Notes from the visit. The customer installs food lanes in restaurants and sells the carts that run on them. They want a covered robot cart that brings dishes from the kitchen and opens by itself at the table. Each restaurant takes ten to thirty, 1,500 a year in all. Their fitters repair carts on site with hand tools.

The lane is theirs and fixed: flat and level, with a centre rail 78 mm wide and 10 mm high, bends down to 300 mm radius, and magnets beside the rail to mark the stops. Staff must be able to lift a cart off without tools, even loaded, holding it by its ends.

What they ask:
- Payload 4 kg, with room for two bowls of 160 mm side by side, 140 mm tall.
- 1.3 m/s on straights, 0.5 m/s in bends.
- 14 hours' service on a charge; recharged within 8 hours.
- At most 560 mm long, 360 mm wide and 360 mm high, with the cover in any position, as lanes run in pairs under shelves.
- Under 9 kg empty.
- Cover open within 2 s, and never pressing a guest's hand with more than 20 N.
- Staff can stop it from either end. A stop or a power loss halts it within 0.6 m.
- It notices an obstacle ahead, also in a bend, and reports when the food has been taken.
- It survives a sideways knock of 150 N against the rail.
- Extra-low voltage. Food-grade materials where food lies. Spills stay out of the works, and whatever catches them goes in the dishwasher.
- Visible in a dim room, with the food lit at the table.

They need a works cost near 480 euros, with tooling spread over three years. We are a plastics moulder with a small metal shop: there is no money for press dies, and assembly is by hand on one bench line.

**Design reasoning**

**What the lane and the guests ask**

I allow 8 kg for the cart, so 12 kg loaded, or 118 N. Carried by its ends, each end takes about 60 N. The other load cases are the 150 N knock, which arrives at rail height, and a hand that twists the running gear while the cart is off the lane; I take 11 N m for that. The tight limits are the 300 mm bend, the 360 mm height with the cover moving, and a hand under the cover's edge.

**Getting round a 300 mm bend**

Four wheels fixed to the body are cheapest. With axles 208 mm apart they would stand asin(104/300) = 20° across the path and scrub. So the cart stands on two swivelling bogies, 104 mm either side of the middle. The drive bogie turns 20° in the tightest bend. The idler's axle trails its swivel by 27 mm, which adds atan(27/300) = 5°. Both stop at 30°.

Both swivels share their pieces: a hollow steel pin, two 20 x 32 x 7 bearings in a turned aluminium housing, and a laser-cut turntable. A 6 mm dowel in a curved chassis slot is the stop. At 26 mm radius, 11 N m puts 420 N on it.

**Holding to the rail**

Ten acetal rollers, 20 mm across, straddle the rail. Their straight tread puts 7.4 mm on its flank. Nothing hooks underneath, so the cart lifts straight off. The rollers turn on stainless hexagon posts. The longest puts the knock 42.5 mm from its plate: 150 N x 42.5 mm = 6.4 N m. Over the hexagon's 6 mm half-width that asks about 1.1 kN of the M5 screw, well within the 4 kN or so that even a stainless M5 clamps with.

**A cover that opens inside its own outline**

A lid hinged at the far edge would stand some 300 mm above a deck at 100 mm, well over the limit. I make the cover a barrel instead. A moving half of 163 mm radius turns 95° about a lengthwise axis and passes over a fixed half of 156 mm radius. Height hardly changes, and overlap does the sealing.

Two glass-filled nylon uprights carry the axis. Each holds a plastic bush in which a 10 mm aluminium stub turns. The moving half has no wires.

**Moving the hood gently**

A servo on the axis would be direct, but it is 42 mm deep with its spline, and the uprights are 25.5 mm deep. It would stand in the food space. So one servo hangs under the deck, and an 18 mm arm and a 78 mm link turn a disc at one end of the hood. The arm swings 76° for the hood's 95°.

The hood weighs about 0.9 kg at a lever near 50 mm when shut: 0.45 N m. At its worst angle the linkage passes 0.70 of the servo's torque, so 1.1 N m continuous gives 0.77 N m.

For the last 60° of shutting the servo is limited to 0.5 N m. With the weight, at most 0.5 x 0.83 + 0.45 = 0.87 N m closes the hood. That is 5 N at the middle of the edge, 163 mm out, and 12 N at its ends, 71 mm out. If the hood lags, it opens again. On opening, the far edge comes down, and the servo's full 3.2 N m and the hood's weight would press there with (3.2 x 0.70 + 0.43) / 0.071 = 38 N at the ends. So opening must be limited too. Up to the top the servo may give 0.9 N m, at most 0.9 x 0.83 / 0.071 = 11 N at the ends; beyond it, where the weight helps, 0.5 N m, which makes (0.5 x 0.83 + 0.43) / 0.071 = 12 N.

**Pulling 12 kg**

Wheels of 60 mm need 1.3 / (π x 0.06) = 6.9 turns a second, or 414 rpm; the gear motors give 460 at 24 V. Rolling takes about 4 N, and starting at 0.8 m/s² another 10 N. Two motors of 0.22 N m give 2 x 0.22 / 0.03 = 14.7 N, and more than twice that at peak. The drive wheels carry over half the weight, so polyurethane tyres hold the 14.7 N on a dry lane: it asks a friction of 14.7/59 = 0.25.

A single driven wheel would push the bogie round against its rollers; a motor a side avoids that. A 608 bearing in each milled mount supports the shaft near the wheel, which relieves the gearbox.

**Mouldings above, plates below**

Three years make 4,500 carts, enough to pay for moulds. Hood, caps, tub, deck and skirt are ABS with walls of 2 to 3 mm, shaped to draw from their moulds. The hood's darker panel is a separate piece, so neither colour needs masking.

Metal gets no dies. The chassis is a flat 3 mm aluminium plate, laser cut. So is the steel bogie plate; idler frame, guards and brackets are laser cut and bent. Pins, hubs, posts and drum are turned from bar or tube.

**Food, spills and light**

A vacuum-formed polypropylene tray with a silicone mat lifts off a flat deck. Collars 12 mm high, above the tray's 8 mm rim, surround the deck's two slots, and a silicone bead closes the joints round the uprights. The mat is 363 x 265 mm, and about 160 mm stays free under the food lamp. An infrared beam 8 mm above the mat tells when the dishes are gone. Five lit lenses a side show the cart in a dim room.

**Power, leads and stopping**

A 25.2 V, 5 Ah pack lies low between the bogies. It holds 126 Wh, which over 14 hours allows 9 W on average. Motor leads run down through the hollow swivel pin, so they twist rather than bend. All that rides on the deck meets the main board through one blind-mate plug.

Two latching stop buttons sit on the staff's side, one near each end. Either cuts the drives and lays the motors on a brake resistor. Each end has a range sensor that sees 60° wide. A Hall sensor on the drive bogie reads the lane's magnets.

**Building and servicing**

Swivel housings and skirt go on the chassis first. The finished bogies push up from below and are held by circlips. Boards and tub follow. The deck, already carrying uprights, fixed hood and servo, is lowered on and takes eight screws from below. The battery comes up next from underneath, then the tray, the hood and its caps.

Two bolts at each end free the hood. A motor with its wheel comes off downward after two mount screws and four guard screws.

**Check against the brief**

Five things that I ask for in this text are still missing from the model below. The handholds, the side sensors, a deeper food tray, the servo's limit for opening and the return to charge at 22 V must all be in before it is released.

- Size: met, against 560 x 360 x 360 mm. 502 mm long, 321 mm wide over the window surround, 328 mm over the hood's whole swing, and 324 mm high as the surround passes the top.
- Mass: about 8 kg by estimate; to be weighed.
- Payload and bowls: met. 4 kg is 40 N on ten deck pillars; the bowls need 320 x 160 x 140 mm, and have the mat's 363 x 265 mm and 160 mm under the lamp.
- Speed: to be tested at 22 V. At 24 V the motors have 11% in hand, but near empty the pack gives 21 V, and 460 x 21/24 = 403 rpm would fall just short of 1.3 m/s. So the controller must send the cart to charge at 22 V, which still gives 460 x 22/24 = 422 rpm against the 414 needed; driver and leads use up part of the 2% in hand.
- Rail and bends: the swivels use 25° of their 30° at 300 mm radius; running to be tested.
- Repair with hand tools: met for hood, motors and battery; the bonded windows are changed with the hood.
- 14 hours: to be tested against the 9 W budget, less what stays in the pack at 22 V.
- Charging: met. 5 Ah at 1.2 A is 4.2 hours plus the taper, of the 8 allowed.
- Cover: 76° at 50° a second is 1.5 s of the 2 allowed, met. With the servo limited each way, hand force is 12 N of the 20 by calculation, both while shutting and at the far edge, which comes down as the hood opens; to be tested at both edges.
- Stop from either end: met. Stopping distance is estimated at 0.5 m against 0.6, also on a power loss, which drops the same brake relay; to be tested.
- Obstacles: straight ahead the sensors reach 4 m, to be tested; in bends, missed. In a 300 mm bend the cart's middle runs 281 mm from the centre, so its end, 251 mm ahead, heads atan(251/281) = 42° aside, and the sensor sees 30°. Each end needs one more sensor toward either side; their places and angles, clear of the swinging wheels and the handholds, are to be worked out, and they add cost and draw on the 9 W.
- Food report: fitted; to be tested.
- Knock: posts hold by calculation; the whole bogie to be tested.
- Lifting by the ends: 60 N x 38 mm on the 10 mm stub gives 23 MPa. The plastic bush, the uprights and the deck's inserts are to be tested. No tools needed: met; a steady hold: missed until the handholds are worked out, and then to be tried with full bowls.
- Voltage: met, 29.4 V at most; extra-low voltage ends at 120 V DC.
- Spills and dishwasher: tray and mat lift out, met for the 0.46 litres that fit above the mat (96,000 mm² x 4.8 mm). A full bowl can spill more, onto the fixed deck: the tray must be deeper, and the beam higher. The sealing and food-contact papers are to be tested and collected.
- Lighting: fitted; to be judged in a dim room.
- Cost: not costed; pieces, labour and tooling over 4,500 carts must be added up against the 480 euros. One servo for the hood, shared swivels and posts, and dieless sheet metal serve it.

Some weak spots stay open. Rollers run 2 mm and guards 3 mm above the lane, so it must stay flat and clean; the customer is to be asked how it is kept so. The hood has no brake, and only the servo holds it: if a stop or a power loss cuts that, the hood can fall on a hand. Its weight rests there with 0.45 / 0.071 = 6 N; the blow is to be worked out, and may need a damper. Lifted by its caps, which turn with the hood, a loaded cart can swing on its pivots and spill hot food. That I don't accept: each end needs a fixed handhold on the chassis, at least a hand wide, because a loaded cart has its centre of mass above the chassis and would roll on a narrow one. Its shape and place are to be worked out together with the side sensors. A plain ledge under the cap, level with the chassis and 48 mm deep, would pass 12.5 mm above the range sensor's eye, which lies 6 mm behind the chassis's end, and hide all above atan(12.5/54) = 13° of the 30° that it sees upward; at the rear, fingers under it would reach the main switch. The link passes the bush's flange with 0.9 mm to spare. Changing an upright means cutting the silicone bead.

design.py (build123d, millimetres) builds the pieces and their assembly, and ends with product, the parts list, where each made piece names the folder of its shop programs. Its other words: bodies: what moves as one, the first standing still; joins: how the copies of a body hold; joints: a tree, each at 0 in the pose drawn; flexible: thin and springy; stops: copies that meet at the end of a range; loops: pins that close a linkage; rolls: how it runs on the floor; cables: drawn only; order: each copy with the way it comes from, and how far; show: about six seconds of the product at work; along: threaded on before the wire is fixed; carries: the load of its use; yearly: how many are made in a year; spec: the ratings, loads, sizes and flows of such a product; drives: what moves each axis; tools: tool points with their payload. Part 1 of 4:

FILE: design.py
"""Hooded food shuttle for a restaurant lane. X runs along the lane; the hood opens toward -Y."""

import math
from functools import cache

from build123d import *


# Moving hood, about its own axis
AXIS_Z = 158
HOOD_R, SHOULDER_R, BARREL_X = 163, 135, 110
HOOD_EDGE_Z, HOOD_SWING = 103, 95
HOOD_WALL, HOOD_END, EAR_R = 3, 238, 20  # wall, outer face and radius of the ears
HOOD_FAR = 104.5  # far edge, degrees up from the serving side
WINDOW_TILT = 20.5  # the windows, and the moulds of the hood, look this far up
DRAFT, BOND, GATE_PAD = 1, 0.1, (14, 2)  # mould draft, glue line and gate pads
SHUT_OFF = 5  # lean of a step in a mould's parting
PANEL_X, PANEL_KNEE = 221, 137
PANEL_TOP = (122, 22, 130, 85)  # height on the barrel, slope on the shoulder, radius at the knee, radius at the corner
PANEL_LOW = (83, 14, 240, 60)
PANEL_PROUD, PANEL_GAP = 0.6, 0.6
LIP_R, PANEL_EDGE_R, SURROUND_EDGE_R = 1, 0.6, 1  # blends on the hood's lower edge, round the panel and round the surround
PANEL_WALL, PANEL_LAP = 2.2, 8
SURROUND_X, SURROUND_H, SURROUND_BOW, SURROUND_R, SURROUND_T = 159, 50, 5, 36, 1.8
PANE_H, PANE_BOW, PANE_MID_X, PANE_FROM, PANE_TO, PANE_R, PANE_END_R = 37.5, 2.5, 47, 69.5, 137, 6, 15
WINDOW_EDGE_R = 0.8  # blend round each pane
SURROUND_LAP, PANE_LAP, PANE_PLAY = 5.5, 3, 0.2
CAP_X, CAP_R, CAP_DOME_R, CAP_EDGE_R, CAP_RIM_X, CAP_CHIN_X = 251, 86, 360, 5, 234, 227.5
BOLT_PITCH = 25
CAP_WALL, PILOT_D, BOLT_SHOULDER, BOLT_LENGTH, BOLT_HOLE, BOLT_WELL = 2, 10, 6, 7, 4.1, 7.4  # for shoulder screws 4 x 6
MAGNET, MAGNET_AT, MAGNET_PLAY = (5, 10), (165, -93, 107), 0.2  # a rod along X, with its poles at its ends
POCKET_WALL, LID_T, LID_SPIGOT = 1.6, 1.5, 1  # the magnet's pocket in the hood, and its lid
REED, REED_AT, REED_SCREW = (18, 6), (MAGNET_AT[0], -116), 15  # case and screw of the hood's switch: it lies under the magnet and parallel to it

# Fixed hood and lamp
FIXED_INSET, FIXED_END, FIXED_LEAN = 7, 219.5, 3  # inside the moving hood, end face, top edge behind the vertical
LAMP_X, LAMP_LOW, LAMP_TOP, LAMP_FRONT, LAMP_BACK = 92, 108, 152.5, 10.5, 36
LAMP_WALL, LAMP_EDGE_R, LAMP_SCREW_X, LAMP_SCREW_Z, LAMP_BOARD_Y = 2, 3, 70, 140, 31
LAMP_BOARD, LAMP_SLOT, ACRYLIC_T = (172, 30), (160, 16), 2
LAMP_CABLE_R, LAMP_SOCKET_Z, DUCT, DUCT_WALL, DUCT_TURN = 148, 128, (10, 9), 1.5, 5.5  # the lamp's lead, and its duct so many degrees behind the vertical

# Uprights and hood drive: sizes along the hood's axis count from the middle of the car
UPRIGHT_IN, UPRIGHT_OUT, UPRIGHT_FOOT, UPRIGHT_HEAD, UPRIGHT_TOP, UPRIGHT_R = 190, 215.5, 54, 34, 49, 12
UPRIGHT_WALL, UPRIGHT_EDGE_R, FOOT_T, FOOT_SCREW_X, FOOT_SCREW_Y = 2.2, 3.3, 2.5, 198, 38
END_SCREWS, END_SEAT = (37, -27), 216.9  # heights over the axis and seat of the fixed hood's screws
BEAM_DROP, BEAM_SCREW, BEAM_SEAT, PILOT_RISE, PILOT_X, KEY_HOLE = 46, 10, 197.2, 28, 203, 12.2  # the beam runs 8 over the mat
SLOT_X, SLOT_HALF, COLLAR_H, RISER_X = (202.5, 211.5), 23, 12, 205  # way through the deck for the link and the leads
PIVOT_X, DISC_IN, DISC_STEP, DISC_D, DISC_BOSS_D, PIVOT_SHOULDER_D, END_PLAY = 193, 207, 215.5, 40, 34, 13, 0.1
DISC_PIN_R, ARM_L, ARM_T, LINK_L, LINK_T, LINK_W, LINK_EYE_D, BUSH_D = 15, 18, 5, 78, 3, 6, 9.5, 5.5
SERVO_Z, BRACKET_T, BRACKET_HALF, BRACKET_OUT = 80, 2, 46, 205
PIN_SHOULDER, SPLINE_ROOT_D, SPLINE_DEPTH, NUT_BAR = 4, 5.4, 3.3, (8, 20, 5)
SPLINE_RELIEF = (7, 0.9)  # diameter and width of the groove at the socket's floor, into which the broach runs out

# Tub, deck and skirt
TUB_X, TUB_Y, TUB_CORNER_R, TUB_TOP, TUB_LOW = 222, 153, 95, 98, 41
TUB_SIDE_R, TUB_LEAN, TUB_KNEE_X, TUB_KNEE_R, TUB_SWEEP = 108, 5, 161, 100, 21
TUB_SCREW_X, TUB_SCREW_Y, WELL_D = 68, 130.5, 7.2
LENS_L, LENS_H, LENS_PITCH, LENS_Z, LENSES = 45, 11, 58, 84, 5
WALL, RIB, LENS_WALL, LENS_PLAY, BOARD_T = 2.5, 1.5, 1.3, 0.2, 1.6
LIGHT_Y, LIGHT_X, LIGHT_LOW, LIGHT_REST, LIGHT_SOCKET_X = 138, 150, 73, 76, 145  # light boards
RIM, RIM_R, RIM_H, MAT_T = (377, 279), 80, 8, 1.5  # the food tray's rim, and the mat in it
FOOD_TRAY_T, RIM_LEAN, COVE_R, PIP_D, PIP_H = 1.7, 25, 3, 2.5, 3.5  # formed from 2 mm sheet, the tray lifts out from between four pips on the deck
MAT_PLAY, MAT_NOTCH = 0.4, (26, 16)  # for a finger
BEAD = 3  # legs of the sealant's fillets
DECK_RIB_H, INSERT_ROOM, DECK_RIBS_X, DECK_RIBS_Y = 6, 0.8, (-140, -68, 0, 68, 140), (-60, 60)
END_PILLAR, SIDE_PILLAR_Y, PAD_X, PAD_Y = (189, 58), 112, 87, 150
CONTROL_Z, FACET, STOP_TURNS, KEY_TURN, STOP_HOLE = 76, 0.7, (50, 130), 20, 16.5  # stop buttons and send key, on flats of the far corners
ANTENNA_Z, ANTENNA_TURNS, ANTENNA_T, ANTENNA_SOCKET = (83, 91), (200, 225), 0.3, (31, 34)  # inside the near rear corner, far from metal
SKIRT_X, SKIRT_Y, SKIRT_R, SKIRT_LOW = 200, 123, 70, 39
SKIRT_WALL, SKIRT_SCREWS = 2.3, ((184, 24), (-55, 113), (-165, 85))
PANEL_Z, SWITCH_Y, JACK_Y, EYE_D, RANGER = 51.5, -32, 32, 9, (7, 20, 22.5)  # switch, socket and range sensors in the skirt's ends
SPEAKER_AT, SPEAKER_LEDGE = (-122, 72), 1

# Chassis, battery and boards
CHASSIS_Z, PLATE_T, CHASSIS_X, CHASSIS_Y, CHASSIS_R = 64, 3, 203, 126, 73
GROMMETS, CLINCH_D = ((-163, 52), (172, 0), (-28, -110)), 4.2
GROMMET_D, GROMMET_BORE = 16, 12.7  # the snap bushes pass the leads with their XT30, VH and XH plugs on
SADDLES, SADDLE_BORE, LOOM_Z = ((110, 92), (-124, 52)), 8, 86.5  # the chassis' loom runs at this height, under that of the deck
WIRE_CLIPS, DECK_LOOM_Z = ((-100, 0, 90), (105, 30, 90), (150, -90, 0)), 90.5  # x, y, turned by
BATTERY_X, BATTERY, BATTERY_PLUG, TRAY_T, TRAY_LOW, TRAY_SCREW = -28, (76, 164, 24.5), (10.2, 5.2, 18), 1, 37.5, (25, 92)  # cells of 21.3 x 70.8 in walls of 1.5; XT30 plug
PAD_T, BATTERY_SHIFT, PLUG_Z, PLUG_IN, PLUG_TIGHT = 1.5, 13, 50, 6, 0.04  # the tray comes up between the bogies, and then slides back over the idler
BOARD_Z, MAIN_BOARD, DRIVER_BOARD, DRIVER_AT, BOARD_MARGIN = 72, (124, 88), (70, 46), (104, -82), 4.5
DECK_BOARD, DECK_BOARD_AT, MATE, MATE_WALL, MATE_H, MATE_IN = (46, 40), (30, 3), (15, 7), 2, 12, 6  # it plugs into the main board as the deck comes down
MAIN_SOCKETS = {  # x, y on the board, turned by
    "switch": (-48.5, 26, 270), "charger": (-57, 13.5, 90), "rear ranger": (-57, 1.5, 90), "speaker": (-57, -10, 90),
    "battery": (-31, -36, 180), "near lights": (-13, -39, 0), "driver power": (12, -39, 0), "driver signals": (36, -39, 0),
    "marker reader": (57, -1, 90), "front ranger": (57, 17, 90), "front stop": (48, 39, 0), "send key": (39, 39, 0), "far lights": (-12, 39, 0), "rear stop": (-25, 39, 0)}
DRIVER_SOCKETS = {"near motor": (-12, 16, 180), "far motor": (12, 16, 180), "signals": (0, -18, 0), "power": (-30, 0, 90)}
DECK_SOCKETS = {"servo": (-13, -9, 270), "lamp": (-16, 2, 270), "beam emitter": (-16, 10, 270), "hood switch": (13, 10, 90), "beam receiver": (16, -1, 90), "pilot lamp": (16, -10, 90)}

# Bogies, about their swivels
BOGIE_X, SWIVEL_RANGE, DRUM_D = 104, 30, 65
TURNTABLE_D, TURNTABLE_Z, TURNTABLE_T, TURNTABLE_PCD, DRUM_WALL, DRUM_STEP, SPIGOT_D = 63, 52, 6, 50, 2.5, 1.5, 21
SWIVEL_Z, SWIVEL_TOP, SWIVEL_BORE, SWIVEL_SHOULDER_D, STOP_R, STOP_D = 60, 80, 16, 24, 26, 6  # the bore passes a six-pole JST PH plug
HOUSING_D, HOUSING_FLANGE_D, HOUSING_FLANGE_T, HOUSING_PCD, HOUSING_LIP, HOUSING_LIP_D = 38, 58, 6, 49, 2, 29
WHEEL_D, TYRE_T, WHEEL_PCD, WHEEL_OUT, BOGIE_HALF, MOUNT_LOW = 60, 3, 24, 113, 42, 6
WHEEL_IN, HUB_D, HUB_IN, HUB_OUT, HUB_NOSE_D, SET_SCREW_Y = 98.5, 32, 99.5, 110, 11.5, 105
MOUNT_IN, MOUNT_OUT, MOUNT_SCREW_X, MOUNT_ARCH, MOUNT_LIP_D = 86, 97, 25.5, (20, 31, 24), 19
MOUNT_RECESS = (22.6, 2.8)  # clear of the motor's boss: the axle bearing alone centres the motor
MOTOR_D, MOTOR_GEAR, MOTOR_CAN, MOTOR_ENCODER, MOTOR_PCD, MOTOR_BOSS_D, SHAFT_D, SHAFT_FLAT = 36, 33, 38, 9, 28, 22, 8, 7  # 36 mm planetary gear motor
GUARD_X, GUARD_LOW, GUARD_NOSE, GUARD_GAP = 79, 3, 22, 2.5
GUARD_T, GUARD_FROM, GUARD_SCREW_X, GUARD_SCREW_Z, RAIL_NOTCH = 2, 29.5, 36.5, (13, 30), (104, 12)  # clears a rail of 78 x 10 in bends of 300 radius
READER, READER_Y, READER_Z, READER_PITCH = (21, 24, 15), -65, 13, 14
ROLLER_D, ROLLER_Z, DRIVE_ROLLER_X, LIMIT_ROLLER_X, POST_FLATS = 20, 9, 34, 39, 12
ROLLER_Y, LIMIT_ROLLER_Y, IDLER_ROLLER_X = 50, 59, 17  # the idler's four guides centre on its axle; its front pair clears the rail in a bend
ROLLER_LEDGE, ROLLER_EDGE, ROLLER_BORE, LIP_D = 2, 0.4, 11, 13  # ledge under a roller's bearing, and the break of its edges
POST_SHOULDER, POST_SPIGOT, POST_TIP = (8, 2.5), (7, 2.5), 7
IDLER_D, IDLER_HUB_D, IDLER_TRAIL, IDLER_TOP, IDLER_LOW, IDLER_CHEEK_X, IDLER_DECK_X, IDLER_DECK_Y = 30, 22, 27, 31, 5, (-42, 35), (-52, 47), 67
IDLER_CHEEK_Y, IDLER_W = 79, 9
MOUNT_SEAT_Z, MOUNT_SEAT_D = 29, 6.5  # counterbores in the arches: a motor with its wheel comes off from below
BOLT_THREAD, PIN_THREAD, POST_THREAD = 9, 5.5, 11  # depths of the blind threads
B625, B608, B6804 = (5, 16, 5), (8, 22, 7), (20, 32, 7)  # bore, outside, width
SPACER = (20.1, 28)  # DIN 988 support ring between the swivel's inner rings, as thick as the housing's lip
PIVOT_BUSH = (10, 12, 9, 18, 1)  # bore, outside, length, and the flange's diameter and thickness; the link passes over the flange
CLIP5, CLIP20 = (4.8, 0.7, 0.6, 1.1, 2.5), (19, 1.3, 1.2, 2.6, 4)  # DIN 471: diameter and width of the groove; thickness, back and lugs of the ring
IDLER_SEAT, AXLE_SEAT, SWIVEL_SEAT, STOP_SEAT = 15.99, 21.98, 31.99, 5.98  # press seats in metal
ROLLER_SEAT, ROLLER_BEAD, PIVOT_SEAT = 15.92, (15.3, 1.2), 11.97  # press seats in plastics; bore and height of the roller's snap bead
PIVOT_JOURNAL, SWIVEL_JOURNAL, POST_JOURNAL, SPIGOT_TIGHT = 9.96, 19.99, 4.99, 0.05  # e8, g6 and g6; the swivel pin's press in its turntable
RING_WIRE, SPIGOT_PLAY = 1.6, 0.4  # snap ring DIN 7993 B16; room for a spigot in a laser-cut hole

# Standard-size servo, from its data sheet
SERVO_CL = 40.4  # case length
SERVO_W = 20  # case width
SERVO_EARS = 54.5  # length over the ears
SERVO_ET = 2.5  # ear thickness
SERVO_HX = 49.5  # pitch of the ear holes along the case
SERVO_HY = 10  # pitch of the ear holes across the case; 0 if one hole an ear
SERVO_HOLE = 4.4  # ear hole
SERVO_UP = 10  # case top above the ears' underside
SERVO_DOWN = 26.7  # case bottom below the ears' underside
SERVO_AX = 10.1  # output's axis from the nearer end of the case
SERVO_BOSS = 13  # collar round the output, diameter
SERVO_BH = 1.6  # collar's height
SERVO_GEAR = 10  # second round cover beside the collar, diameter
SERVO_SPLINE = 5.9  # output spline's outer diameter
SERVO_TEETH = 25  # spline teeth
SERVO_SH = 3.8  # spline's height above the collar
SERVO_SCREW = 3  # horn screw's thread
SERVO_WIRE = 1.3  # width of one wire in the flat lead

# Loudspeaker, from its data sheet
SPEAKER_D = 40  # outside diameter
SPEAKER_H = 5.5  # depth over all
SPEAKER_RIM = 2.6  # width of the gasket on the rim
SPEAKER_RIM_H = 0.7  # gasket thickness
SPEAKER_TRAY = 3  # basket depth, rim to floor
SPEAKER_FLOOR = 32.6  # diameter of the basket's floor
SPEAKER_CUP = 17  # magnet cup diameter
SPEAKER_VENT = 3.5  # vents in the floor

# Main switch, from its data sheet
SWITCH_L = 21  # rim length, in front of the panel
SWITCH_W = 15  # rim width
SWITCH_RIM = 2  # rim thickness
SWITCH_CUT_L = 19.2  # cut-out length
SWITCH_CUT_W = 13  # cut-out width
SWITCH_PANEL_MAX = 2.5  # thickest panel
SWITCH_DEPTH = 12.5  # body depth behind the panel's front, without the tabs
SWITCH_TILT = 10  # tilt of the rocker to either side
SWITCH_TAB_W = 4.8  # width of the push-on tabs
SWITCH_TAB_L = 7.5  # length of the tabs
SWITCH_TABS = [(0, 0), (7, 0)]  # tabs' places, x and y

# Stop button, from its data sheet
ESTOP_D = 16  # threaded body in the hole
ESTOP_BODY = 9.5  # its length
ESTOP_COLLAR = 20  # diameter of the collar and the fixing ring
ESTOP_COLLAR_H = 5  # collar height
ESTOP_HEAD = 30  # mushroom head diameter
ESTOP_HEAD_H = 14  # head height
ESTOP_RISE = 27  # head's top above the panel
ESTOP_TRAVEL = 4  # travel to the latch
ESTOP_NUT_H = 4  # fixing ring height
ESTOP_PANEL = 2  # panel thickness that the ring is drawn for
ESTOP_DEEP = 28  # depth behind the panel's front, without solder tabs
ESTOP_BLOCK = (8.8, 17.8)  # one of the two contact blocks
ESTOP_TAB = (2.8, 0.5, 6)  # solder tab
ESTOP_TAB_PITCH = 13.3  # between the two tabs of a block

# Deck pillar, from its data sheet
PILLAR_M = 3  # both threads, major diameter
PILLAR_PITCH = 0.5  # thread pitch
PILLAR_L = 25  # length of the hexagon, the height that it gives
PILLAR_STUD = 6  # stud length
PILLAR_AF = 5.5  # width across flats
PILLAR_DEPTH = 6  # female thread depth

# Sizes that follow
SERVO_TOP = SERVO_UP + SERVO_BH + SERVO_SH
DECK_Z = TUB_TOP + WALL
MAT_Z = DECK_Z + FOOD_TRAY_T
DECK_LOW = TUB_TOP - DECK_RIB_H
LAMP_FLAT = LAMP_BACK - LAMP_EDGE_R - LAMP_FRONT
CHASSIS_TOP = CHASSIS_Z + PLATE_T
AXLE_Z = WHEEL_D / 2
BOGIE_Z = TURNTABLE_Z - PLATE_T
EAR_IN = HOOD_END - HOOD_WALL
BOLT_SEAT = EAR_IN + BOLT_SHOULDER
PIVOT_MOUTH = PIVOT_X + PIVOT_BUSH[2] - PIVOT_BUSH[4]
FOOT_Y = DECK_Z - AXIS_Z
FIXED_FOOT = -FOOT_Y - 0.3
FAR_EDGE = 90 + WINDOW_TILT - HOOD_FAR
LONG_POST, SHORT_POST = BOGIE_Z - ROLLER_Z, IDLER_TOP - PLATE_T - ROLLER_Z
IDLER_Y = IDLER_CHEEK_Y + SHORT_POST
DISC_PIN_ANGLE = 180 - HOOD_SWING / 2
ARM_X = DISC_IN - PIN_SHOULDER - ARM_T
SERVO_X = ARM_X + SPLINE_DEPTH - SERVO_TOP
LENS_XS = [(k - (LENSES - 1) / 2) * LENS_PITCH for k in range(LENSES)]
GUIDE_XS = [x + LENS_PITCH / 2 for x in LENS_XS[:-1]]
MIN, MAX = (Align.CENTER, Align.CENTER, Align.MIN), (Align.CENTER, Align.CENTER, Align.MAX)
BOTH, FAR = (1, -1), 400


def tan(angle):
    return math.tan(math.radians(angle))


def polar(radius, angle):
    return radius * math.cos(math.radians(angle)), radius * math.sin(math.radians(angle))


def bolt_circle(diameter, start=45):
    return [polar(diameter / 2, start + 90 * k) for k in range(4)]


def corners(x, y, at=(0, 0)):
    return [(at[0] + sx * x, at[1] + sy * y) for sy in (-1, 1) for sx in (-1, 1)]


def board_holes(size, at=(0, 0)):
    return corners(size[0] / 2 - BOARD_MARGIN, size[1] / 2 - BOARD_MARGIN, at)


def four_bar():
    """The link's pins on disc and swing arm with the hood shut, seen from the driven end, and the arm's angle."""
    top, hub = Vector(*polar(DISC_PIN_R, DISC_PIN_ANGLE)), Vector(0, SERVO_Z - AXIS_Z)
    way = top - hub
    angle = math.degrees(math.atan2(way.Y, way.X) + math.acos((ARM_L**2 + way.length**2 - LINK_L**2) / (2 * ARM_L * way.length)))
    return top, hub + Vector(*polar(ARM_L, angle)), angle


DISC_PIN, ARM_PIN, ARM_ANGLE = four_bar()
TUB_SCREWS = corners(TUB_SCREW_X, TUB_SCREW_Y)
DECK_SCREWS = corners(*END_PILLAR) + corners(TUB_SCREW_X, SIDE_PILLAR_Y)
PILLARS = DECK_SCREWS + [(0, y) for y in DECK_RIBS_Y]
DECK_BOARD_HOLES = [(0, s * (DECK_BOARD[1] / 2 - BOARD_MARGIN)) for s in BOTH]
DECK_FIXINGS = [(DECK_BOARD_AT[0] + x, DECK_BOARD_AT[1] + y) for x, y in DECK_BOARD_HOLES] + [REED_AT]
INSERTS = PILLARS + DECK_FIXINGS
HOUSING_SCREWS = corners(*polar(HOUSING_PCD / 2, 60))
IDLER_POSTS = corners(IDLER_ROLLER_X, ROLLER_Y, (-IDLER_TRAIL, 0)) + [(LIMIT_ROLLER_X, s * LIMIT_ROLLER_Y) for s in (-1, 1)]
POST_HOLE = POST_SPIGOT[0] + SPIGOT_PLAY / 2
SKIRT_BOSSES = [(x, s * y) for x, y in SKIRT_SCREWS for s in BOTH]
TRAY_SCREWS = corners(*TRAY_SCREW, (BATTERY_X, 0))
BOARD_POSTS = board_holes(MAIN_BOARD) + board_holes(DRIVER_BOARD, DRIVER_AT)
SERVO_SCREWS = corners(SERVO_HX / 2, SERVO_HY / 2, (SERVO_CL / 2 - SERVO_AX, SERVO_Z - AXIS_Z))


def only(builder):
    """The one solid of a finished piece."""
    solids = builder.part.solids()
    assert len(solids) == 1 and solids[0].is_valid, f"{len(solids)} solids"
    return Part() + solids[0]


def boss(diameter, root, tip, draft=0.6):
    """A drafted round boss along Z, of that diameter at its tip."""
    wide = diameter / 2 + abs(tip - root) * tan(draft)
    return Solid.make_cone(wide, diameter / 2, abs(tip - root), Plane((0, 0, root), z_dir=(0, 0, tip - root)))


def drafted(outline, root, tip, draft=DRAFT):
    """An outline, symmetric about X, that stands on z = root and narrows toward z = tip."""
    with BuildPart() as prism:
        extrude(outline, amount=abs(tip - root), taper=draft)
    return Location((0, 0, root), (180 * (tip < root), 0, 0)) * prism.part


def fin(length, thickness, root, tip, draft=0.6):
    """A drafted rib along X, standing along Z, of that thickness at its tip."""
    more = 2 * abs(tip - root) * tan(draft)
    with BuildSketch() as foot:
        Rectangle(length + more, thickness + more)
    return drafted(foot.sketch, root, tip, draft)


def tapped(size, depth):
    """A blind tapped hole down from z = 0: the thread, and the tap drill three pitches further."""
    pitch = {3: 0.5, 4: 0.7, 5: 0.8}[size]
    core, end = (size - pitch) / 2, depth + 3 * pitch
    with BuildPart() as hole:
        with BuildSketch(Plane.XZ):
            Polygon((0, 0), (0, -end - core / tan(70)), (core, -end), (core, -depth), (size / 2, -depth), (size / 2, 0), align=None)
        revolve()
    return hole.part


def section(*points):
    """The half section of a turned piece, from radius and height."""
    with BuildSketch(Plane.XZ) as half:
        with BuildLine():
            Polyline(*points, close=True)
        make_face()
    return half.sketch


# ---- Hood. Its shells lie about X, with Z the way that their moulds open.


@cache
def barrel(inset):
    """The hood's body of revolution, inset from its outer face."""
    rise, tip = HOOD_R - SHOULDER_R, BARREL_X + SHOULDER_R - inset
    with BuildPart() as body:
        with BuildSketch(Plane(origin=(0, 0, 0), x_dir=(1, 0, 0), z_dir=(0, 1, 0))):
            with BuildLine():
                Polyline((-tip, rise), (-tip, 0), (tip, 0), (tip, rise))
                RadiusArc((tip, rise), (BARREL_X, HOOD_R - inset), inset - SHOULDER_R)
                Line((BARREL_X, HOOD_R - inset), (-BARREL_X, HOOD_R - inset))
                RadiusArc((-BARREL_X, HOOD_R - inset), (-tip, rise), inset - SHOULDER_R)
            make_face()
        revolve(axis=Axis.X)
    return body.part


def ends_view(end, square):
    """Two end faces that lean in toward +Z; with square, they stand upright as far as the ears reach."""
    top, knee = FAR / 2, EAR_R if square else 0
    side = [(end if square else end + top * tan(DRAFT), -top), *[(end, knee)] * square, (end - (top - knee) * tan(DRAFT), top)]
    with BuildSketch(Plane.XZ) as view:
        Polygon(*side, *[(-x, z) for x, z in side[::-1]], align=None)
    return view.sketch


@cache
def hood_body(inset, end, square):
    with BuildPart() as body:
        extrude(ends_view(end, square), amount=FAR / 2, both=True)
        add(barrel(inset), mode=Mode.INTERSECT)
    return body.part


def skin(outline, outer, inner):
    """What an outline, seen along Z, cuts from the hood's wall between two insets."""
    with BuildPart() as patch:
        extrude(outline, amount=FAR / 2, dir=(0, 0, 1))
        add(barrel(outer), mode=Mode.INTERSECT)
        add(barrel(inner), mode=Mode.SUBTRACT)
    return patch.part


def rim(shell, inset):
    """The edges at which a shell's face of that inset ends."""
    def on_face(edge):
        middle = edge @ 0.5
        return abs(SHOULDER_R - inset - math.hypot(max(abs(middle.X) - BARREL_X, 0), math.hypot(middle.Y, middle.Z) - HOOD_R + SHOULDER_R)) < 0.02

    edges = [edge for face in shell.faces() if all(map(on_face, face.edges())) for edge in face.edges()]
    return [edge for edge in edges if sum(map(edge.is_same, edges)) == 1]


def panel_outline(grow=0):
    points = []
    for way, (height, slope, knee_r, corner_r) in ((-1, PANEL_LOW), (1, PANEL_TOP)):
        knee, corner = (PANEL_KNEE, way * height, knee_r), (PANEL_X, way * (height - (PANEL_X - PANEL_KNEE) * tan(slope)), corner_r)
        points += [corner, knee][::way]
    points += [(-x, y, r) for x, y, r in points[::-1]]
    with BuildSketch() as outline:
        Polygon(*[p[:2] for p in points], align=None)
        for x, y, radius in points:
            fillet(outline.vertices().sort_by_distance((x, y, 0))[0], radius)
        if grow:
            offset(amount=grow)
    return outline.sketch


def bowed(x0, x1, half, bow, reach, radii, grow):
    """A window from x0 to x1 in a band that is 2 x half high and narrows by bow a side at x = reach."""
    arc = (reach**2 + bow**2) / (2 * bow)
    edge = lambda x: half - arc + math.sqrt((arc + grow) ** 2 - x * x)
    a, m, b = x0 - grow, (x0 + x1) / 2, x1 + grow
    with BuildSketch() as outline:
        with BuildLine():
            ThreePointArc((a, -edge(a)), (m, -edge(m)), (b, -edge(b)))
            Line((b, -edge(b)), (b, edge(b)))
            ThreePointArc((b, edge(b)), (m, edge(m)), (a, edge(a)))
            Line((a, edge(a)), (a, -edge(a)))
        make_face()
        fillet(outline.vertices().group_by(Axis.X)[0], radii[0] + grow)
        fillet(outline.vertices().group_by(Axis.X)[-1], radii[1] + grow)
    return outline.sketch


def surround_outline(grow=0):
    return bowed(-SURROUND_X, SURROUND_X, SURROUND_H, SURROUND_BOW, SURROUND_X, (SURROUND_R, SURROUND_R), grow)


def pane_outline(side, grow=0):
    x0, x1, radii = {0: (-PANE_MID_X, PANE_MID_X, (PANE_R, PANE_R)), 1: (PANE_FROM, PANE_TO, (PANE_R, PANE_END_R)), -1: (-PANE_TO, -PANE_FROM, (PANE_END_R, PANE_R))}[side]
    return bowed(x0, x1, PANE_H, PANE_BOW, PANE_TO, radii, grow)


def hood_sector():
    """The moving hood seen from its end: lower edge, far edge and the ear between them."""
    lower = lambda y: tuple(Vector(y, HOOD_EDGE_Z - AXIS_Z).rotate(Axis.Z, WINDOW_TILT - 90))[:2]
    far = lambda r: polar(r, FAR_EDGE)
    with BuildSketch(Plane.YZ) as sector:
        with BuildLine():
            Polyline((-EAR_R, 0), lower(-45), lower(-FAR / 2), (0, FAR), far(FAR / 2), far(70), (EAR_R, 0))
            ThreePointArc((EAR_R, 0), (0, -EAR_R), (-EAR_R, 0))
        make_face()
    return sector.sketch


def ear_holes():
    with BuildSketch(Plane.YZ) as holes:
        Circle(PILOT_D / 2 + 0.1)
        with PolarLocations(BOLT_PITCH / 2, 2, WINDOW_TILT):
            Circle(BOLT_HOLE / 2)
    return holes.sketch


REBATE = PANEL_WALL - PANEL_PROUD + BOND


def hood_room():
    """The inside of the moving hood. Under each bolt a level land rises out of the drafted ear."""
    with BuildPart() as room:
        add(hood_body(HOOD_WALL, EAR_IN + EAR_R * tan(DRAFT), False))
        for y, z in (polar(s * BOLT_PITCH / 2, WINDOW_TILT) for s in BOTH):
            with Locations(*[(s * (EAR_IN + 1), y, z - 3.2) for s in BOTH]):
                Box(2, 6, 2 * EAR_R, align=MIN, mode=Mode.SUBTRACT)
    return room.part


POCKET_MOUTH = MAGNET_AT[2] - MAGNET[0] / 2 - LID_SPIGOT


def pocket_plan(grow):
    with BuildSketch() as plan:
        RectangleRounded(MAGNET[1] + 2 * (MAGNET_PLAY + grow), MAGNET[0] + 2 * (MAGNET_PLAY + grow), 0.5 + grow)
    return plan.sketch


def magnet_boss():
    """A pocket behind the lower edge for the magnet that tells when the hood is shut. The magnet lies on a rib in its floor."""
    x, y, z = MAGNET_AT
    root = POCKET_MOUTH + 25
    with BuildPart() as pocket:
        with Locations((x, y)):
            add(drafted(pocket_plan(POCKET_WALL + (root - POCKET_MOUTH) * tan(DRAFT)), root, POCKET_MOUTH))
            add(drafted(pocket_plan(0), POCKET_MOUTH, root, 0.6), mode=Mode.SUBTRACT)
            add(fin(MAGNET[1] + POCKET_WALL, 1.2, root, z + MAGNET[0] / 2))
        add(barrel(HOOD_WALL - 1), mode=Mode.INTERSECT)
    return pocket.part


def make_magnet_lid():
    """Welded on all round, it shuts the magnet in, away from the food. It is drawn with its energy director melted down"""
    with BuildPart() as lid:
        add(drafted(pocket_plan(POCKET_WALL), 0, -LID_T))
        add(drafted(pocket_plan(-0.1), 0, LID_SPIGOT, 3))
    return only(lid)


def make_hood_frame():
    with BuildPart() as frame:
        add(hood_body(0, HOOD_END, True))
        add(hood_room(), mode=Mode.SUBTRACT)
        extrude(hood_sector(), amount=FAR, both=True, mode=Mode.INTERSECT)
        fillet([edge for edge in rim(frame, 0) if (edge @ 0.5).Y < -EAR_R and abs((edge @ 0.5).X) < PANEL_X], LIP_R)
        add(magnet_boss())
        add(skin(panel_outline(2.5), 1, REBATE + 2.2))  # ledge under the panel
        add(skin(panel_outline(PANEL_GAP), -1, REBATE), mode=Mode.SUBTRACT)
        extrude(panel_outline(-PANEL_LAP), amount=FAR, dir=(0, 0, 1), mode=Mode.SUBTRACT)
        extrude(ear_holes(), amount=FAR, both=True, mode=Mode.SUBTRACT)
        y, z = polar(HOOD_R, FAR_EDGE)
        with Locations((0, y + 0.05 - 1, z)):
            Box(GATE_PAD[0], 2, GATE_PAD[1], align=MIN)  # level pad for the gate
    return only(frame)


def make_hood_panel():
    with BuildPart() as panel:
        add(skin(panel_outline(), -PANEL_PROUD, PANEL_WALL - PANEL_PROUD))
        fillet(rim(panel, -PANEL_PROUD), PANEL_EDGE_R)
        extrude(surround_outline(-SURROUND_LAP), amount=FAR, dir=(0, 0, 1), mode=Mode.SUBTRACT)
    return only(panel)


SURROUND_BACK = -PANEL_PROUD - BOND


def surround_ribs():
    """The lip that locates the surround in the panel, and the ribs between whose ends the panes lie."""
    with BuildSketch() as ribs:
        with GridLocations(0, PANE_H, 1, 2):
            Rectangle(2 * SURROUND_X, 1.2)
        with Locations(*[(s * x, 0) for s in BOTH for x in (PANE_MID_X - 15, PANE_FROM + 10, PANE_TO - 25)]):
            Rectangle(1.2, 2 * SURROUND_H)
        for side in (-1, 0, 1):
            add(pane_outline(side, PANE_LAP + PANE_PLAY), mode=Mode.SUBTRACT)
        add(surround_outline() - surround_outline(-SURROUND_LAP - 1.5))
        add(surround_outline(-SURROUND_LAP - 0.3), mode=Mode.INTERSECT)
    return ribs.sketch


def make_window_surround():
    with BuildPart() as surround:
        add(skin(surround_outline(), SURROUND_BACK - SURROUND_T, SURROUND_BACK))
        fillet(rim(surround, SURROUND_BACK - SURROUND_T), SURROUND_EDGE_R)
        for side in (-1, 0, 1):
            extrude(pane_outline(side), amount=FAR, dir=(0, 0, 1), mode=Mode.SUBTRACT)
        fillet([edge for edge in rim(surround, SURROUND_BACK - SURROUND_T) if abs((edge @ 0.5).X) < PANE_TO + 1 and abs((edge @ 0.5).Y) < PANE_H + 1], WINDOW_EDGE_R)
        add(skin(surround_ribs(), SURROUND_BACK - 1, SURROUND_BACK + 1.5))
    return only(surround)


def pane(side):
    with BuildPart() as glass:
        add(skin(pane_outline(side, PANE_LAP), -PANEL_PROUD, PANEL_WALL - PANEL_PROUD))
    return only(glass)


def make_centre_pane():
    return pane(0)


def make_side_pane():
    return pane(1)


def fixed_sector():
    """The fixed hood seen from its end. Its Y points down to the deck, its Z to the far side."""
    with BuildSketch(Plane.YZ) as sector:
        edge = lambda r: polar(r, 180 - FIXED_LEAN)
        Polygon((FIXED_FOOT, -UPRIGHT_FOOT), (FIXED_FOOT, FAR / 2), (-FAR / 2, FAR / 2), edge(FAR / 2), edge(UPRIGHT_TOP + 1), (-UPRIGHT_TOP, -UPRIGHT_HEAD), align=None)
        fillet(sector.vertices().sort_by_distance((-UPRIGHT_TOP, -UPRIGHT_HEAD, 0))[0], UPRIGHT_R)
    return sector.sketch


def fixed_holes():
    with BuildSketch(Plane.YZ) as holes:
        Circle(DISC_BOSS_D / 2 + 1)
        with Locations(*[(-rise, 0) for rise in END_SCREWS]):
            Circle(2)
    return holes.sketch


def duct_view(inset):
    """The fixed hood's inside, so far off its wall, from the lamp to the upright: length and radius."""
    radius, rise = SHOULDER_R - FIXED_INSET - WALL - inset, HOOD_R - SHOULDER_R
    end = FIXED_END - WALL - 0.2 - inset
    knee = (-end, rise + math.sqrt(radius**2 - (end - BARREL_X) ** 2))
    with BuildSketch() as view:
        with BuildLine():
            Polyline(knee, (-end, UPRIGHT_TOP + 0.8), (-LAMP_X, UPRIGHT_TOP + 0.8), (-LAMP_X, rise + radius), (-BARREL_X, rise + radius))
            RadiusArc((-BARREL_X, rise + radius), knee, -radius)
        make_face()
    return view.sketch


def make_lamp_duct():
    """A soft U-profile, as it lies bonded over the lamp's lead."""
    wide, deep = DUCT
    with BuildPart() as duct:
        extrude(duct_view(BOND) - duct_view(deep), amount=wide / 2, both=True)
        extrude(duct_view(0) - duct_view(deep - DUCT_WALL), amount=wide / 2 - DUCT_WALL, both=True, mode=Mode.SUBTRACT)
    return only(duct)


@cache
def fixed_fittings():
    """Two bosses for the lamp."""
    with BuildPart() as fittings:
        with Locations(*[(s * LAMP_SCREW_X, -LAMP_SCREW_Z) for s in BOTH]):
            add(boss(6, 90, LAMP_BACK))
            with Locations(Location((0, -10, 0), (0, 0, 90))):
                add(fin(20, 1.2, 90, LAMP_BACK + 1))
        add(barrel(FIXED_INSET + 1), mode=Mode.INTERSECT)
    return fittings.part


def make_fixed_hood():
    with BuildPart() as hood:
        add(hood_body(FIXED_INSET, FIXED_END, False))
        add(hood_body(FIXED_INSET + WALL, FIXED_END - WALL, False), mode=Mode.SUBTRACT)
        extrude(fixed_sector(), amount=FAR, both=True, mode=Mode.INTERSECT)
        add(fixed_fittings())
        with Locations(*[(s * LAMP_SCREW_X, -LAMP_SCREW_Z, LAMP_BACK) for s in BOTH]):
            add(boss(2.05, 0, 14), mode=Mode.SUBTRACT)
        with Locations(*[Location((s * END_SEAT, -rise, 0), (0, s * 90, 0)) for s in BOTH for rise in END_SCREWS]):
            Cylinder(4, WALL + 0.2, align=MIN)  # level seats for the screws
        extrude(fixed_holes(), amount=FAR, both=True, mode=Mode.SUBTRACT)
    return only(hood)


@cache
def lamp_body(wall):
    """The lamp's box, in the fixed hood's coordinates. Its roof follows the hood."""
    deep, top, low = LAMP_BACK - wall - LAMP_FRONT, LAMP_TOP - wall, LAMP_LOW + wall
    with BuildPart() as body:
        with BuildSketch(Plane.XY.offset(LAMP_FRONT)):
            with Locations((0, -(top + low) / 2)):
                Rectangle(2 * (LAMP_X - wall), top - low)
        extrude(amount=deep, taper=DRAFT)
        split(bisect_by=Plane((0, -top, LAMP_FRONT), z_dir=(0, 1, -tan(9))))
        fillet(body.edges().filter_by(lambda e: e.center().Z > LAMP_FRONT + 1), LAMP_EDGE_R - wall)
    return body.part


def lamp_openings():
    """The window in the lamp's floor and the notch for its lead, which the duct covers; both are open to the front."""
    with BuildPart() as openings:
        with Locations((0, -LAMP_LOW)):
            add(fin(LAMP_SLOT[0], 8, LAMP_FRONT, LAMP_FRONT + LAMP_SLOT[1], 3))
        rise, back = polar(LAMP_CABLE_R, DUCT_TURN)
        with Locations((-LAMP_X, -rise)):
            add(fin(8, 2, LAMP_FRONT, back + 2, 3))
    return openings.part


def make_lamp_housing():
    with BuildPart() as housing:
        add(lamp_body(0))
        add(lamp_body(LAMP_WALL), mode=Mode.SUBTRACT)
        add(lamp_openings(), mode=Mode.SUBTRACT)
        with Locations(*[(s * LAMP_SCREW_X, -LAMP_SCREW_Z) for s in BOTH]):
            add(boss(6.4, LAMP_BACK - 1, LAMP_BOARD_Y))
            Cylinder(1.7, FAR, mode=Mode.SUBTRACT)
    return only(housing)


def make_sign_pane():
    with BuildPart() as sign:
        with BuildSketch():
            RectangleRounded(2 * LAMP_X, LAMP_TOP - LAMP_LOW, 3)
        extrude(amount=ACRYLIC_T)
    return only(sign)


def make_lamp_diffuser():
    with BuildPart() as diffuser:
        with BuildSketch():
            RectangleRounded(LAMP_SLOT[0] + 14, LAMP_FLAT - 1, 2)
        extrude(amount=ACRYLIC_T)
    return only(diffuser)


# ---- The ends of the hood. Z is the hood's axis, outward from the middle of the car, and Y points up.


@cache
def cap_body(inset):
    with BuildPart() as body:
        with BuildSketch(Plane.XY.offset(CAP_CHIN_X)):
            Circle(CAP_R - inset)
        extrude(amount=CAP_X + 1 - CAP_CHIN_X, taper=2)
        with Locations(Location((0, 0, CAP_X - CAP_DOME_R), (90, 0, 0))):
            Sphere(CAP_DOME_R - inset, mode=Mode.INTERSECT)
        fillet(body.faces().filter_by(GeomType.SPHERE)[0].edges(), CAP_EDGE_R - inset)
    return body.part


def cap_wells():
    with BuildPart() as wells:
        with Locations(*[(0, s * BOLT_PITCH / 2) for s in BOTH]):
            add(boss(BOLT_WELL, CAP_X + 1, BOLT_SEAT))
    return wells.part


def cap_relief():
    """The rim stands off the hood; its chin reaches in to the tub, and narrows toward its tip."""
    low = CAP_CHIN_X - 1
    with BuildPart() as relief:
        with BuildSketch(Plane.YZ):
            Polygon((FOOT_Y - (CAP_RIM_X - low) * tan(SHUT_OFF), low), (FAR, low), (FAR, CAP_RIM_X), (FOOT_Y, CAP_RIM_X), align=None)
        extrude(amount=FAR, both=True)
    return relief.part


def make_end_cap():
    with BuildPart() as hub:  # bosses, pilot and ribs
        with Locations(*[(0, s * BOLT_PITCH / 2) for s in BOTH]):
            add(boss(BOLT_WELL + 3.2, CAP_X, HOOD_END))
        add(boss(PILOT_D - 0.2, CAP_X, EAR_IN - 3))
        with PolarLocations(41, 6, 30):
            add(fin(74, 1.1, CAP_X, HOOD_END + 0.6))
        add(boss(PILOT_D - 3, EAR_IN - 4, CAP_X + 1), mode=Mode.SUBTRACT)
    with BuildPart() as hollow:
        add(cap_body(CAP_WALL))
        add(cap_relief())
        add(hub.part, mode=Mode.SUBTRACT)
    with BuildPart() as cap:
        add(cap_body(0))
        add(hollow.part, mode=Mode.SUBTRACT)
        add(cap_wells(), mode=Mode.SUBTRACT)
        with Locations(*[(0, s * BOLT_PITCH / 2, CAP_X) for s in BOTH]):
            Cylinder(BOLT_HOLE / 2, 40, mode=Mode.SUBTRACT)
    return only(cap)


FLANK = math.degrees(math.atan2(UPRIGHT_FOOT - UPRIGHT_HEAD, UPRIGHT_TOP - FOOT_Y))


def upright_outline(inset, floor):
    half = lambda y: UPRIGHT_HEAD + (UPRIGHT_TOP - y) * tan(FLANK) - inset / math.cos(math.radians(FLANK))
    top = UPRIGHT_TOP - inset
    with BuildSketch() as outline:
        Polygon((-half(floor), floor), (half(floor), floor), (half(top), top), (-half(top), top), align=None)
        fillet(outline.vertices().group_by(Axis.Y)[-1], UPRIGHT_R - inset)
    return outline.sketch


@cache
def upright_body(wall):
    """Inside, all its corners are rounded; outside, the foot keeps its edges, which lie in the sealant."""
    lean, floor, fall = (UPRIGHT_OUT - UPRIGHT_IN - wall) * tan(DRAFT), FOOT_Y + FOOT_T * bool(wall), 0.12 * bool(wall)
    with BuildPart() as body:
        loft([Pos(Z=UPRIGHT_IN + wall) * upright_outline(wall + lean, floor + fall), Pos(Z=UPRIGHT_OUT) * upright_outline(wall, floor - fall)], ruled=True)
        edges = body.edges().group_by(Axis.Z)[0]
        foot = body.faces().sort_by(Axis.Y)[0].edges().filter_by(lambda e: e.center().Z < UPRIGHT_OUT - 1)
        fillet([e for e in edges if e not in foot] + (foot if wall else []), UPRIGHT_EDGE_R - wall)
    return body.part


def pilot_seat():
    """The outer face of the upright's flank, where the pilot lamp or a blind grommet sits."""
    half = UPRIGHT_HEAD + (UPRIGHT_TOP - PILOT_RISE) * tan(FLANK) - (UPRIGHT_OUT - PILOT_X) * tan(DRAFT) / math.cos(math.radians(FLANK))
    out = Vector(*polar(1, 180 - FLANK), -tan(DRAFT))
    return Plane((-half, PILOT_RISE, PILOT_X), x_dir=(*polar(1, 90 - FLANK), 0), z_dir=out)


def foot_holes():
    with BuildPart() as holes:
        with Locations(*[Location((s * FOOT_SCREW_Y, FOOT_Y, FOOT_SCREW_X), (-90, 0, 0)) for s in BOTH]):
            Cylinder(2.25, FOOT_T + 6.5, align=MIN)
    return holes.part


def upright_moulding():
    """As it leaves the mould, with stock in the bush's seat."""
    floor, lip, mouth, seat = UPRIGHT_IN + UPRIGHT_WALL, FOOT_Y + FOOT_T, PIVOT_MOUTH, PIVOT_BUSH[1] / 2
    with BuildPart() as upright:
        add(upright_body(0))
        add(upright_body(UPRIGHT_WALL), mode=Mode.SUBTRACT)
        add(boss(PIVOT_BUSH[3] - 1, floor, mouth))
        add(fin(2 * UPRIGHT_HEAD + 15, 1.3, floor, floor + 6))
        with Locations(Location((0, END_SCREWS[0] / 2), (0, 0, 90))):
            add(fin(END_SCREWS[0], 1.3, floor, floor + 6))
        with Locations(*[(0, rise) for rise in END_SCREWS]):
            add(boss(7, floor, END_SEAT))
            add(boss(2.4, END_SEAT, floor + 1), mode=Mode.SUBTRACT)
        revolve(section((0, floor), (seat - 1, floor), (seat - 1, PIVOT_X - 0.2), (seat - 0.35, PIVOT_X - 0.2), (seat - 0.2, mouth - 0.6), (seat + 0.4, mouth), (0, mouth)), mode=Mode.SUBTRACT)
        with Locations((0, BEAM_SCREW - BEAM_DROP)):
            add(boss(5, floor, BEAM_SEAT))
            with Locations((0, 0, BEAM_SEAT)):
                Cylinder(0.9, BEAM_SEAT - floor + 0.5, align=MAX, mode=Mode.SUBTRACT)
        with Locations((0, -BEAM_DROP, floor)):
            Cylinder(2.6, 10, mode=Mode.SUBTRACT)
        for s in BOTH:  # pockets for the nuts of the foot
            with Locations((s * FOOT_SCREW_Y, lip + 2)):
                add(fin(10, 6, floor, FOOT_SCREW_X + 4))
            with Locations((s * FOOT_SCREW_Y, lip + 1.95)):
                add(fin(7.15, 3.45, FOOT_SCREW_X + 5, FOOT_SCREW_X - 4.3), mode=Mode.SUBTRACT)
        add(foot_holes(), mode=Mode.SUBTRACT)
        with Locations((0, FOOT_Y)):
            add(fin(2 * (SLOT_HALF + RIB + 0.3), 2 * FOOT_T + 1, UPRIGHT_OUT + 1, SLOT_X[0] - RIB - 0.3, DRAFT), mode=Mode.SUBTRACT)
    return only(upright)


def make_upright():
    with BuildPart() as upright:
        add(upright_moulding())
        with Locations((0, 0, PIVOT_X - 0.2)):
            Cylinder(PIVOT_SEAT / 2, PIVOT_BUSH[2], align=MIN, mode=Mode.SUBTRACT)
        with Locations(pilot_seat()):
            Cylinder(KEY_HOLE / 2, 8, mode=Mode.SUBTRACT)
    return only(upright)


DISC_RECESS = (10.2, 4)


def disc_profile():
    """From the tip of the stub shaft to the face that the hood is bolted to."""
    shaft, shoulder, flange, drum, seat = PIVOT_JOURNAL / 2, PIVOT_SHOULDER_D / 2, DISC_D / 2, DISC_BOSS_D / 2, PIVOT_X + PIVOT_BUSH[2] + END_PLAY
    return [(shaft - 0.5, PIVOT_X), (shaft, PIVOT_X + 0.5), (shaft, seat), (shoulder, seat), (shoulder, DISC_IN), (flange - 0.5, DISC_IN), (flange, DISC_IN + 0.5),
            (flange, DISC_STEP), (drum, DISC_STEP), (drum, EAR_IN - 1), (drum - 1, EAR_IN)]


def make_pivot_disc():
    with BuildPart() as disc:
        revolve(section((0, PIVOT_X), *disc_profile(), (0, EAR_IN)))
        with Locations((0, 0, EAR_IN)):
            Cylinder(DISC_RECESS[0] / 2, DISC_RECESS[1], align=MAX, mode=Mode.SUBTRACT)
        with Locations(*[(0, s * BOLT_PITCH / 2, EAR_IN) for s in BOTH]):
            add(tapped(3, BOLT_THREAD), mode=Mode.SUBTRACT)
        with Locations(Location((DISC_PIN.X, DISC_PIN.Y, DISC_IN), (180, 0, 0))):
            add(tapped(3, PIN_THREAD), mode=Mode.SUBTRACT)
    return only(disc)


def spline_points():
    """The socket for the servo's 25-tooth spline."""
    tooth = ((SERVO_SPLINE + 0.03, -2.8), (SPLINE_ROOT_D, 0), (SERVO_SPLINE + 0.03, 2.8))
    return [polar(d / 2, 360 * k / SERVO_TEETH + turn) for k in range(SERVO_TEETH) for d, turn in tooth]


def make_swing_arm():
    hub, tip = 5.5, 4
    slant = math.degrees(math.acos((hub - tip) / ARM_L))
    (ax, ay), (bx, by) = polar(hub, slant), polar(tip, slant)
    with BuildPart() as arm:
        with BuildSketch():
            with BuildLine():
                Line((ax, -ay), (ARM_L + bx, -by))
                ThreePointArc((ARM_L + bx, -by), (ARM_L + tip, 0), (ARM_L + bx, by))
                Line((ARM_L + bx, by), (ax, ay))
                ThreePointArc((ax, ay), (-hub, 0), (ax, -ay))
            make_face()
            Circle(1.6, mode=Mode.SUBTRACT)
            with Locations((ARM_L, 0)):
                Circle(1.5, mode=Mode.SUBTRACT)
        extrude(amount=ARM_T)
        with BuildSketch():  # the socket is blind: the screw clamps its floor on the end of the spline
            Polygon(*spline_points(), align=None)
        extrude(amount=SPLINE_DEPTH, mode=Mode.SUBTRACT)
        with Locations((0, 0, SPLINE_DEPTH)):
            Cylinder(SPLINE_RELIEF[0] / 2, SPLINE_RELIEF[1], align=MAX, mode=Mode.SUBTRACT)
    return only(arm)


def make_link():
    with BuildPart() as link:
        with BuildSketch() as outline:
            Rectangle(LINK_L, LINK_W, align=(Align.MIN, Align.CENTER))
            with Locations((0, 0), (LINK_L, 0)):
                Circle(LINK_EYE_D / 2)
            fillet(outline.vertices().filter_by(lambda v: abs(abs(v.Y) - LINK_W / 2) < 0.01), 3)
            with Locations((0, 0), (LINK_L, 0)):
                Circle(BUSH_D / 2, mode=Mode.SUBTRACT)
        extrude(amount=LINK_T)
    return only(link)

def folded(thickness, radius, *points):
    """The section of a sheet with square bends, from the corners of its middle line."""
    middle = [Vector(p) for p in points]
    left = [Vector(0, 0, thickness / 2).cross((b - a).normalized()) for a, b in zip(middle, middle[1:])]
    shift = [left[0], *[a + b for a, b in zip(left, left[1:])], left[-1]]
    with BuildSketch() as strip:
        Polygon(*[p - s for p, s in zip(middle, shift)], *[p + s for p, s in zip(middle, shift)][::-1], align=None)
        for corner, before, after in zip(middle[1:], left, left[1:]):
            inward = (before + after) * math.copysign(1, before.cross(after).Z)
            fillet(strip.vertices().sort_by_distance(corner + inward)[0], radius)
            fillet(strip.vertices().sort_by_distance(corner - inward)[0], radius + thickness)
    return strip.sketch


def make_servo_bracket():
    top, low, t = TUB_TOP - AXIS_Z, SERVO_Z - AXIS_Z - SERVO_W / 2, BRACKET_T
    with BuildPart() as bracket:
        extrude(Plane.YZ * folded(t, t, (low, SERVO_X - t / 2), (top - t / 2, SERVO_X - t / 2), (top - t / 2, BRACKET_OUT)), amount=BRACKET_HALF, both=True)
        with Locations((SERVO_CL / 2 - SERVO_AX, low, SERVO_X)):
            Box(SERVO_CL + 0.5, 2 * SERVO_W + 0.5, 6, mode=Mode.SUBTRACT)
        with Locations((0, top, ARM_X - 1)):
            Box(2 * SLOT_HALF + 4, 6, 20, align=MIN, mode=Mode.SUBTRACT)
        with Locations(*[(x, y, SERVO_X) for x, y in SERVO_SCREWS]):
            Cylinder(2.15, 6, mode=Mode.SUBTRACT)
        with Locations(*[Location((s * FOOT_SCREW_Y, top, FOOT_SCREW_X), (90, 0, 0)) for s in BOTH]):
            Cylinder(2.25, 6, mode=Mode.SUBTRACT)
    return only(bracket)


def make_nut_bar():
    """Takes both screws of one ear of the servo, where no spanner has room."""
    with BuildPart() as bar:
        with BuildSketch():
            RectangleRounded(*NUT_BAR[:2], 2)
            with Locations(*[(0, s * SERVO_HY / 2) for s in BOTH]):
                Circle(2, mode=Mode.SUBTRACT)
        extrude(amount=NUT_BAR[2])
    return only(bar)


# ---- Tub, deck, skirt and chassis, in the car's own coordinates


def tub_inset(z, wall=0):
    """How far the tub's side has tucked in at that height."""
    across, up = polar(TUB_SIDE_R, TUB_LEAN)
    return across - math.sqrt((TUB_SIDE_R - wall) ** 2 - (up + TUB_TOP - z) ** 2)


def tub_flat(turn, wall=0):
    """The flat for a control on a far corner of the tub, so many degrees from X. Its own X points down the wall."""
    across, up = polar(TUB_SIDE_R, TUB_LEAN)
    down = math.degrees(math.asin((up + TUB_TOP - CONTROL_Z) / TUB_SIDE_R))
    corner = Location((math.copysign(TUB_X - TUB_CORNER_R, 90 - turn), TUB_Y - TUB_CORNER_R, CONTROL_Z), (0, 0, turn))
    return Plane(corner * Location((TUB_CORNER_R - tub_inset(CONTROL_Z), 0, 0), (0, 90 + down, 0)) * Pos(Z=-FACET - wall))


CONTROL_HOLES = [(turn, STOP_HOLE) for turn in STOP_TURNS] + [(KEY_TURN, KEY_HOLE)]


@cache
def tub_body(wall):
    x, y, low = TUB_X - TUB_CORNER_R, TUB_Y - TUB_CORNER_R, TUB_LOW - 2
    side = [(TUB_CORNER_R - tub_inset(z, wall), z) for z in (low, (low + TUB_TOP) / 2, TUB_TOP)]
    with BuildSketch() as profile:
        with BuildLine():
            ThreePointArc(*side)
            Polyline(side[2], (0, TUB_TOP), (0, low), side[0])
        make_face()
    with BuildPart() as body:
        for turn, (a, b) in zip(range(0, 360, 90), ((x, y), (y, x), (x, y), (y, x))):
            rib = Rot(Z=turn) * Pos(a, b) * (Plane.XZ * profile.sketch)
            revolve(rib, Axis(Vector(a, b).rotate(Axis.Z, turn), (0, 0, 1)), 90)
            extrude(rib, amount=2 * b, dir=Vector(0, -1).rotate(Axis.Z, turn))
        with Locations((0, 0, low)):
            Box(2 * x, 2 * y, TUB_TOP - low, align=MIN)
        for turn, _ in CONTROL_HOLES:
            split(bisect_by=tub_flat(turn, wall), keep=Keep.BOTTOM)
    return body.part


def tub_side_view():
    end = TUB_X + 10
    rise = TUB_LOW + (end - TUB_KNEE_X) * tan(TUB_SWEEP)
    with BuildSketch(Plane.XZ) as view:
        Polygon((-TUB_KNEE_X, TUB_LOW), (TUB_KNEE_X, TUB_LOW), (end, rise), (end, FAR), (-end, FAR), (-end, rise), align=None)
        fillet(view.vertices().group_by(Axis.Y)[0], TUB_KNEE_R)
    return view.sketch


def lens_slots():
    with BuildSketch(Plane.XZ) as slots:
        with Locations(*[(x, LENS_Z) for x in LENS_XS]):
            SlotOverall(LENS_L, LENS_H)
    return slots.sketch


def tub_wells():
    with BuildPart() as wells:
        with Locations(*TUB_SCREWS):
            add(boss(WELL_D, TUB_LOW - 3, CHASSIS_Z - WALL))
    return wells.part


@cache
def tub_moulding():
    with BuildPart() as fittings:  # screw bosses, and slotted guides for the light boards
        with Locations(*TUB_SCREWS):
            add(boss(WELL_D + 3.2, TUB_LOW - 1, CHASSIS_Z))
        with Locations(*[Location((x, y + math.copysign(9, y)), (0, 0, 90)) for x, y in TUB_SCREWS]):
            add(fin(10, 1.3, TUB_LOW, CHASSIS_Z - 1))
        for s in BOTH:
            with Locations(*[Location((x, s * (LIGHT_Y + 7.5)), (0, 0, 90)) for x in GUIDE_XS]):
                add(fin(20, 1.1, TUB_LOW, TUB_TOP - 5))
            with Locations((0, s * (LIGHT_Y + BOARD_T / 2), 0)):
                add(fin(2 * LIGHT_X, BOARD_T + 0.3, TUB_TOP, LIGHT_REST), mode=Mode.SUBTRACT)
        add(tub_body(WALL / 2), mode=Mode.INTERSECT)
    with BuildPart() as tub:
        add(tub_body(0))
        add(tub_body(WALL), mode=Mode.SUBTRACT)
        add(fittings.part)
        with Locations(*[(s * (TUB_X - 1), 0, TUB_TOP) for s in BOTH]):
            Box(2, *GATE_PAD, align=MAX)  # level pads for the gates, behind the end caps
        extrude(tub_side_view(), amount=FAR, both=True, mode=Mode.INTERSECT)
        extrude(lens_slots(), amount=FAR, both=True, mode=Mode.SUBTRACT)
        add(tub_wells(), mode=Mode.SUBTRACT)
        with Locations(*TUB_SCREWS):
            Cylinder(1.7, 2 * CHASSIS_Z + 2, mode=Mode.SUBTRACT)
    return only(tub)


def make_tub():
    with BuildPart() as tub:
        add(tub_moulding())
        for turn, d in CONTROL_HOLES:
            with Locations(tub_flat(turn)):
                Cylinder(d / 2, 8, mode=Mode.SUBTRACT)
    return only(tub)


def lens_reach(rise, wall=0):
    """From the face of the light board to the tub's side, at that height over the lens's middle."""
    return TUB_Y - tub_inset(LENS_Z + rise, wall) - LIGHT_Y - BOARD_T


@cache
def lens_body(wall):
    lean = math.degrees(math.atan2(lens_reach(LENS_H / 2) - lens_reach(-LENS_H / 2), LENS_H))
    with BuildPart() as body:
        with BuildSketch():
            SlotOverall(LENS_L - LENS_PLAY - 2 * wall, LENS_H - LENS_PLAY - 2 * wall)
        extrude(amount=lens_reach(LENS_H), taper=0.6)
        split(bisect_by=Plane.XY.rotated((lean, 0, 0)).move(Pos(Z=lens_reach(0) + 0.3 - wall)), keep=Keep.BOTTOM)
        if wall:
            fillet(body.faces().sort_by(Axis.Z)[-1].edges(), wall / 2)  # inside only
    return body.part


def make_lens():
    """An opal cup that stands on the light board, Z outward and Y up."""
    with BuildPart() as lens:
        add(lens_body(0))
        for s in BOTH:  # lugs that bear on the inside of the tub
            with Locations((0, s * (LENS_H / 2 + 0.3))):
                add(fin(4, 1.8, 0, lens_reach(s * (LENS_H / 2 + 0.6) - 0.7, WALL) - LENS_PLAY))
        add(lens_body(LENS_WALL), mode=Mode.SUBTRACT)
        with Locations(*[(s * (LENS_L / 4 - 0.5), 0) for s in BOTH]):
            add(fin(14, 2 * LENS_H, 0, 2.2, 3), mode=Mode.SUBTRACT)  # the LEDs pass here as the board slides in
    return only(lens)


def tub_plan(inset):
    with BuildSketch() as plan:
        RectangleRounded(2 * (TUB_X - inset), 2 * (TUB_Y - inset), TUB_CORNER_R - inset)
    return plan.sketch


def deck_slots(grow=0):
    with BuildSketch() as slots:
        with Locations(*[(s * sum(SLOT_X) / 2, 0) for s in BOTH]):
            RectangleRounded(SLOT_X[1] - SLOT_X[0] + 2 * grow, 2 * (SLOT_HALF + grow), 1.5 + grow)
    return slots.sketch


def rim_plan(inset):
    with BuildSketch() as plan:
        RectangleRounded(RIM[0] - 2 * inset, RIM[1] - 2 * inset, RIM_R - inset)
    return plan.sketch
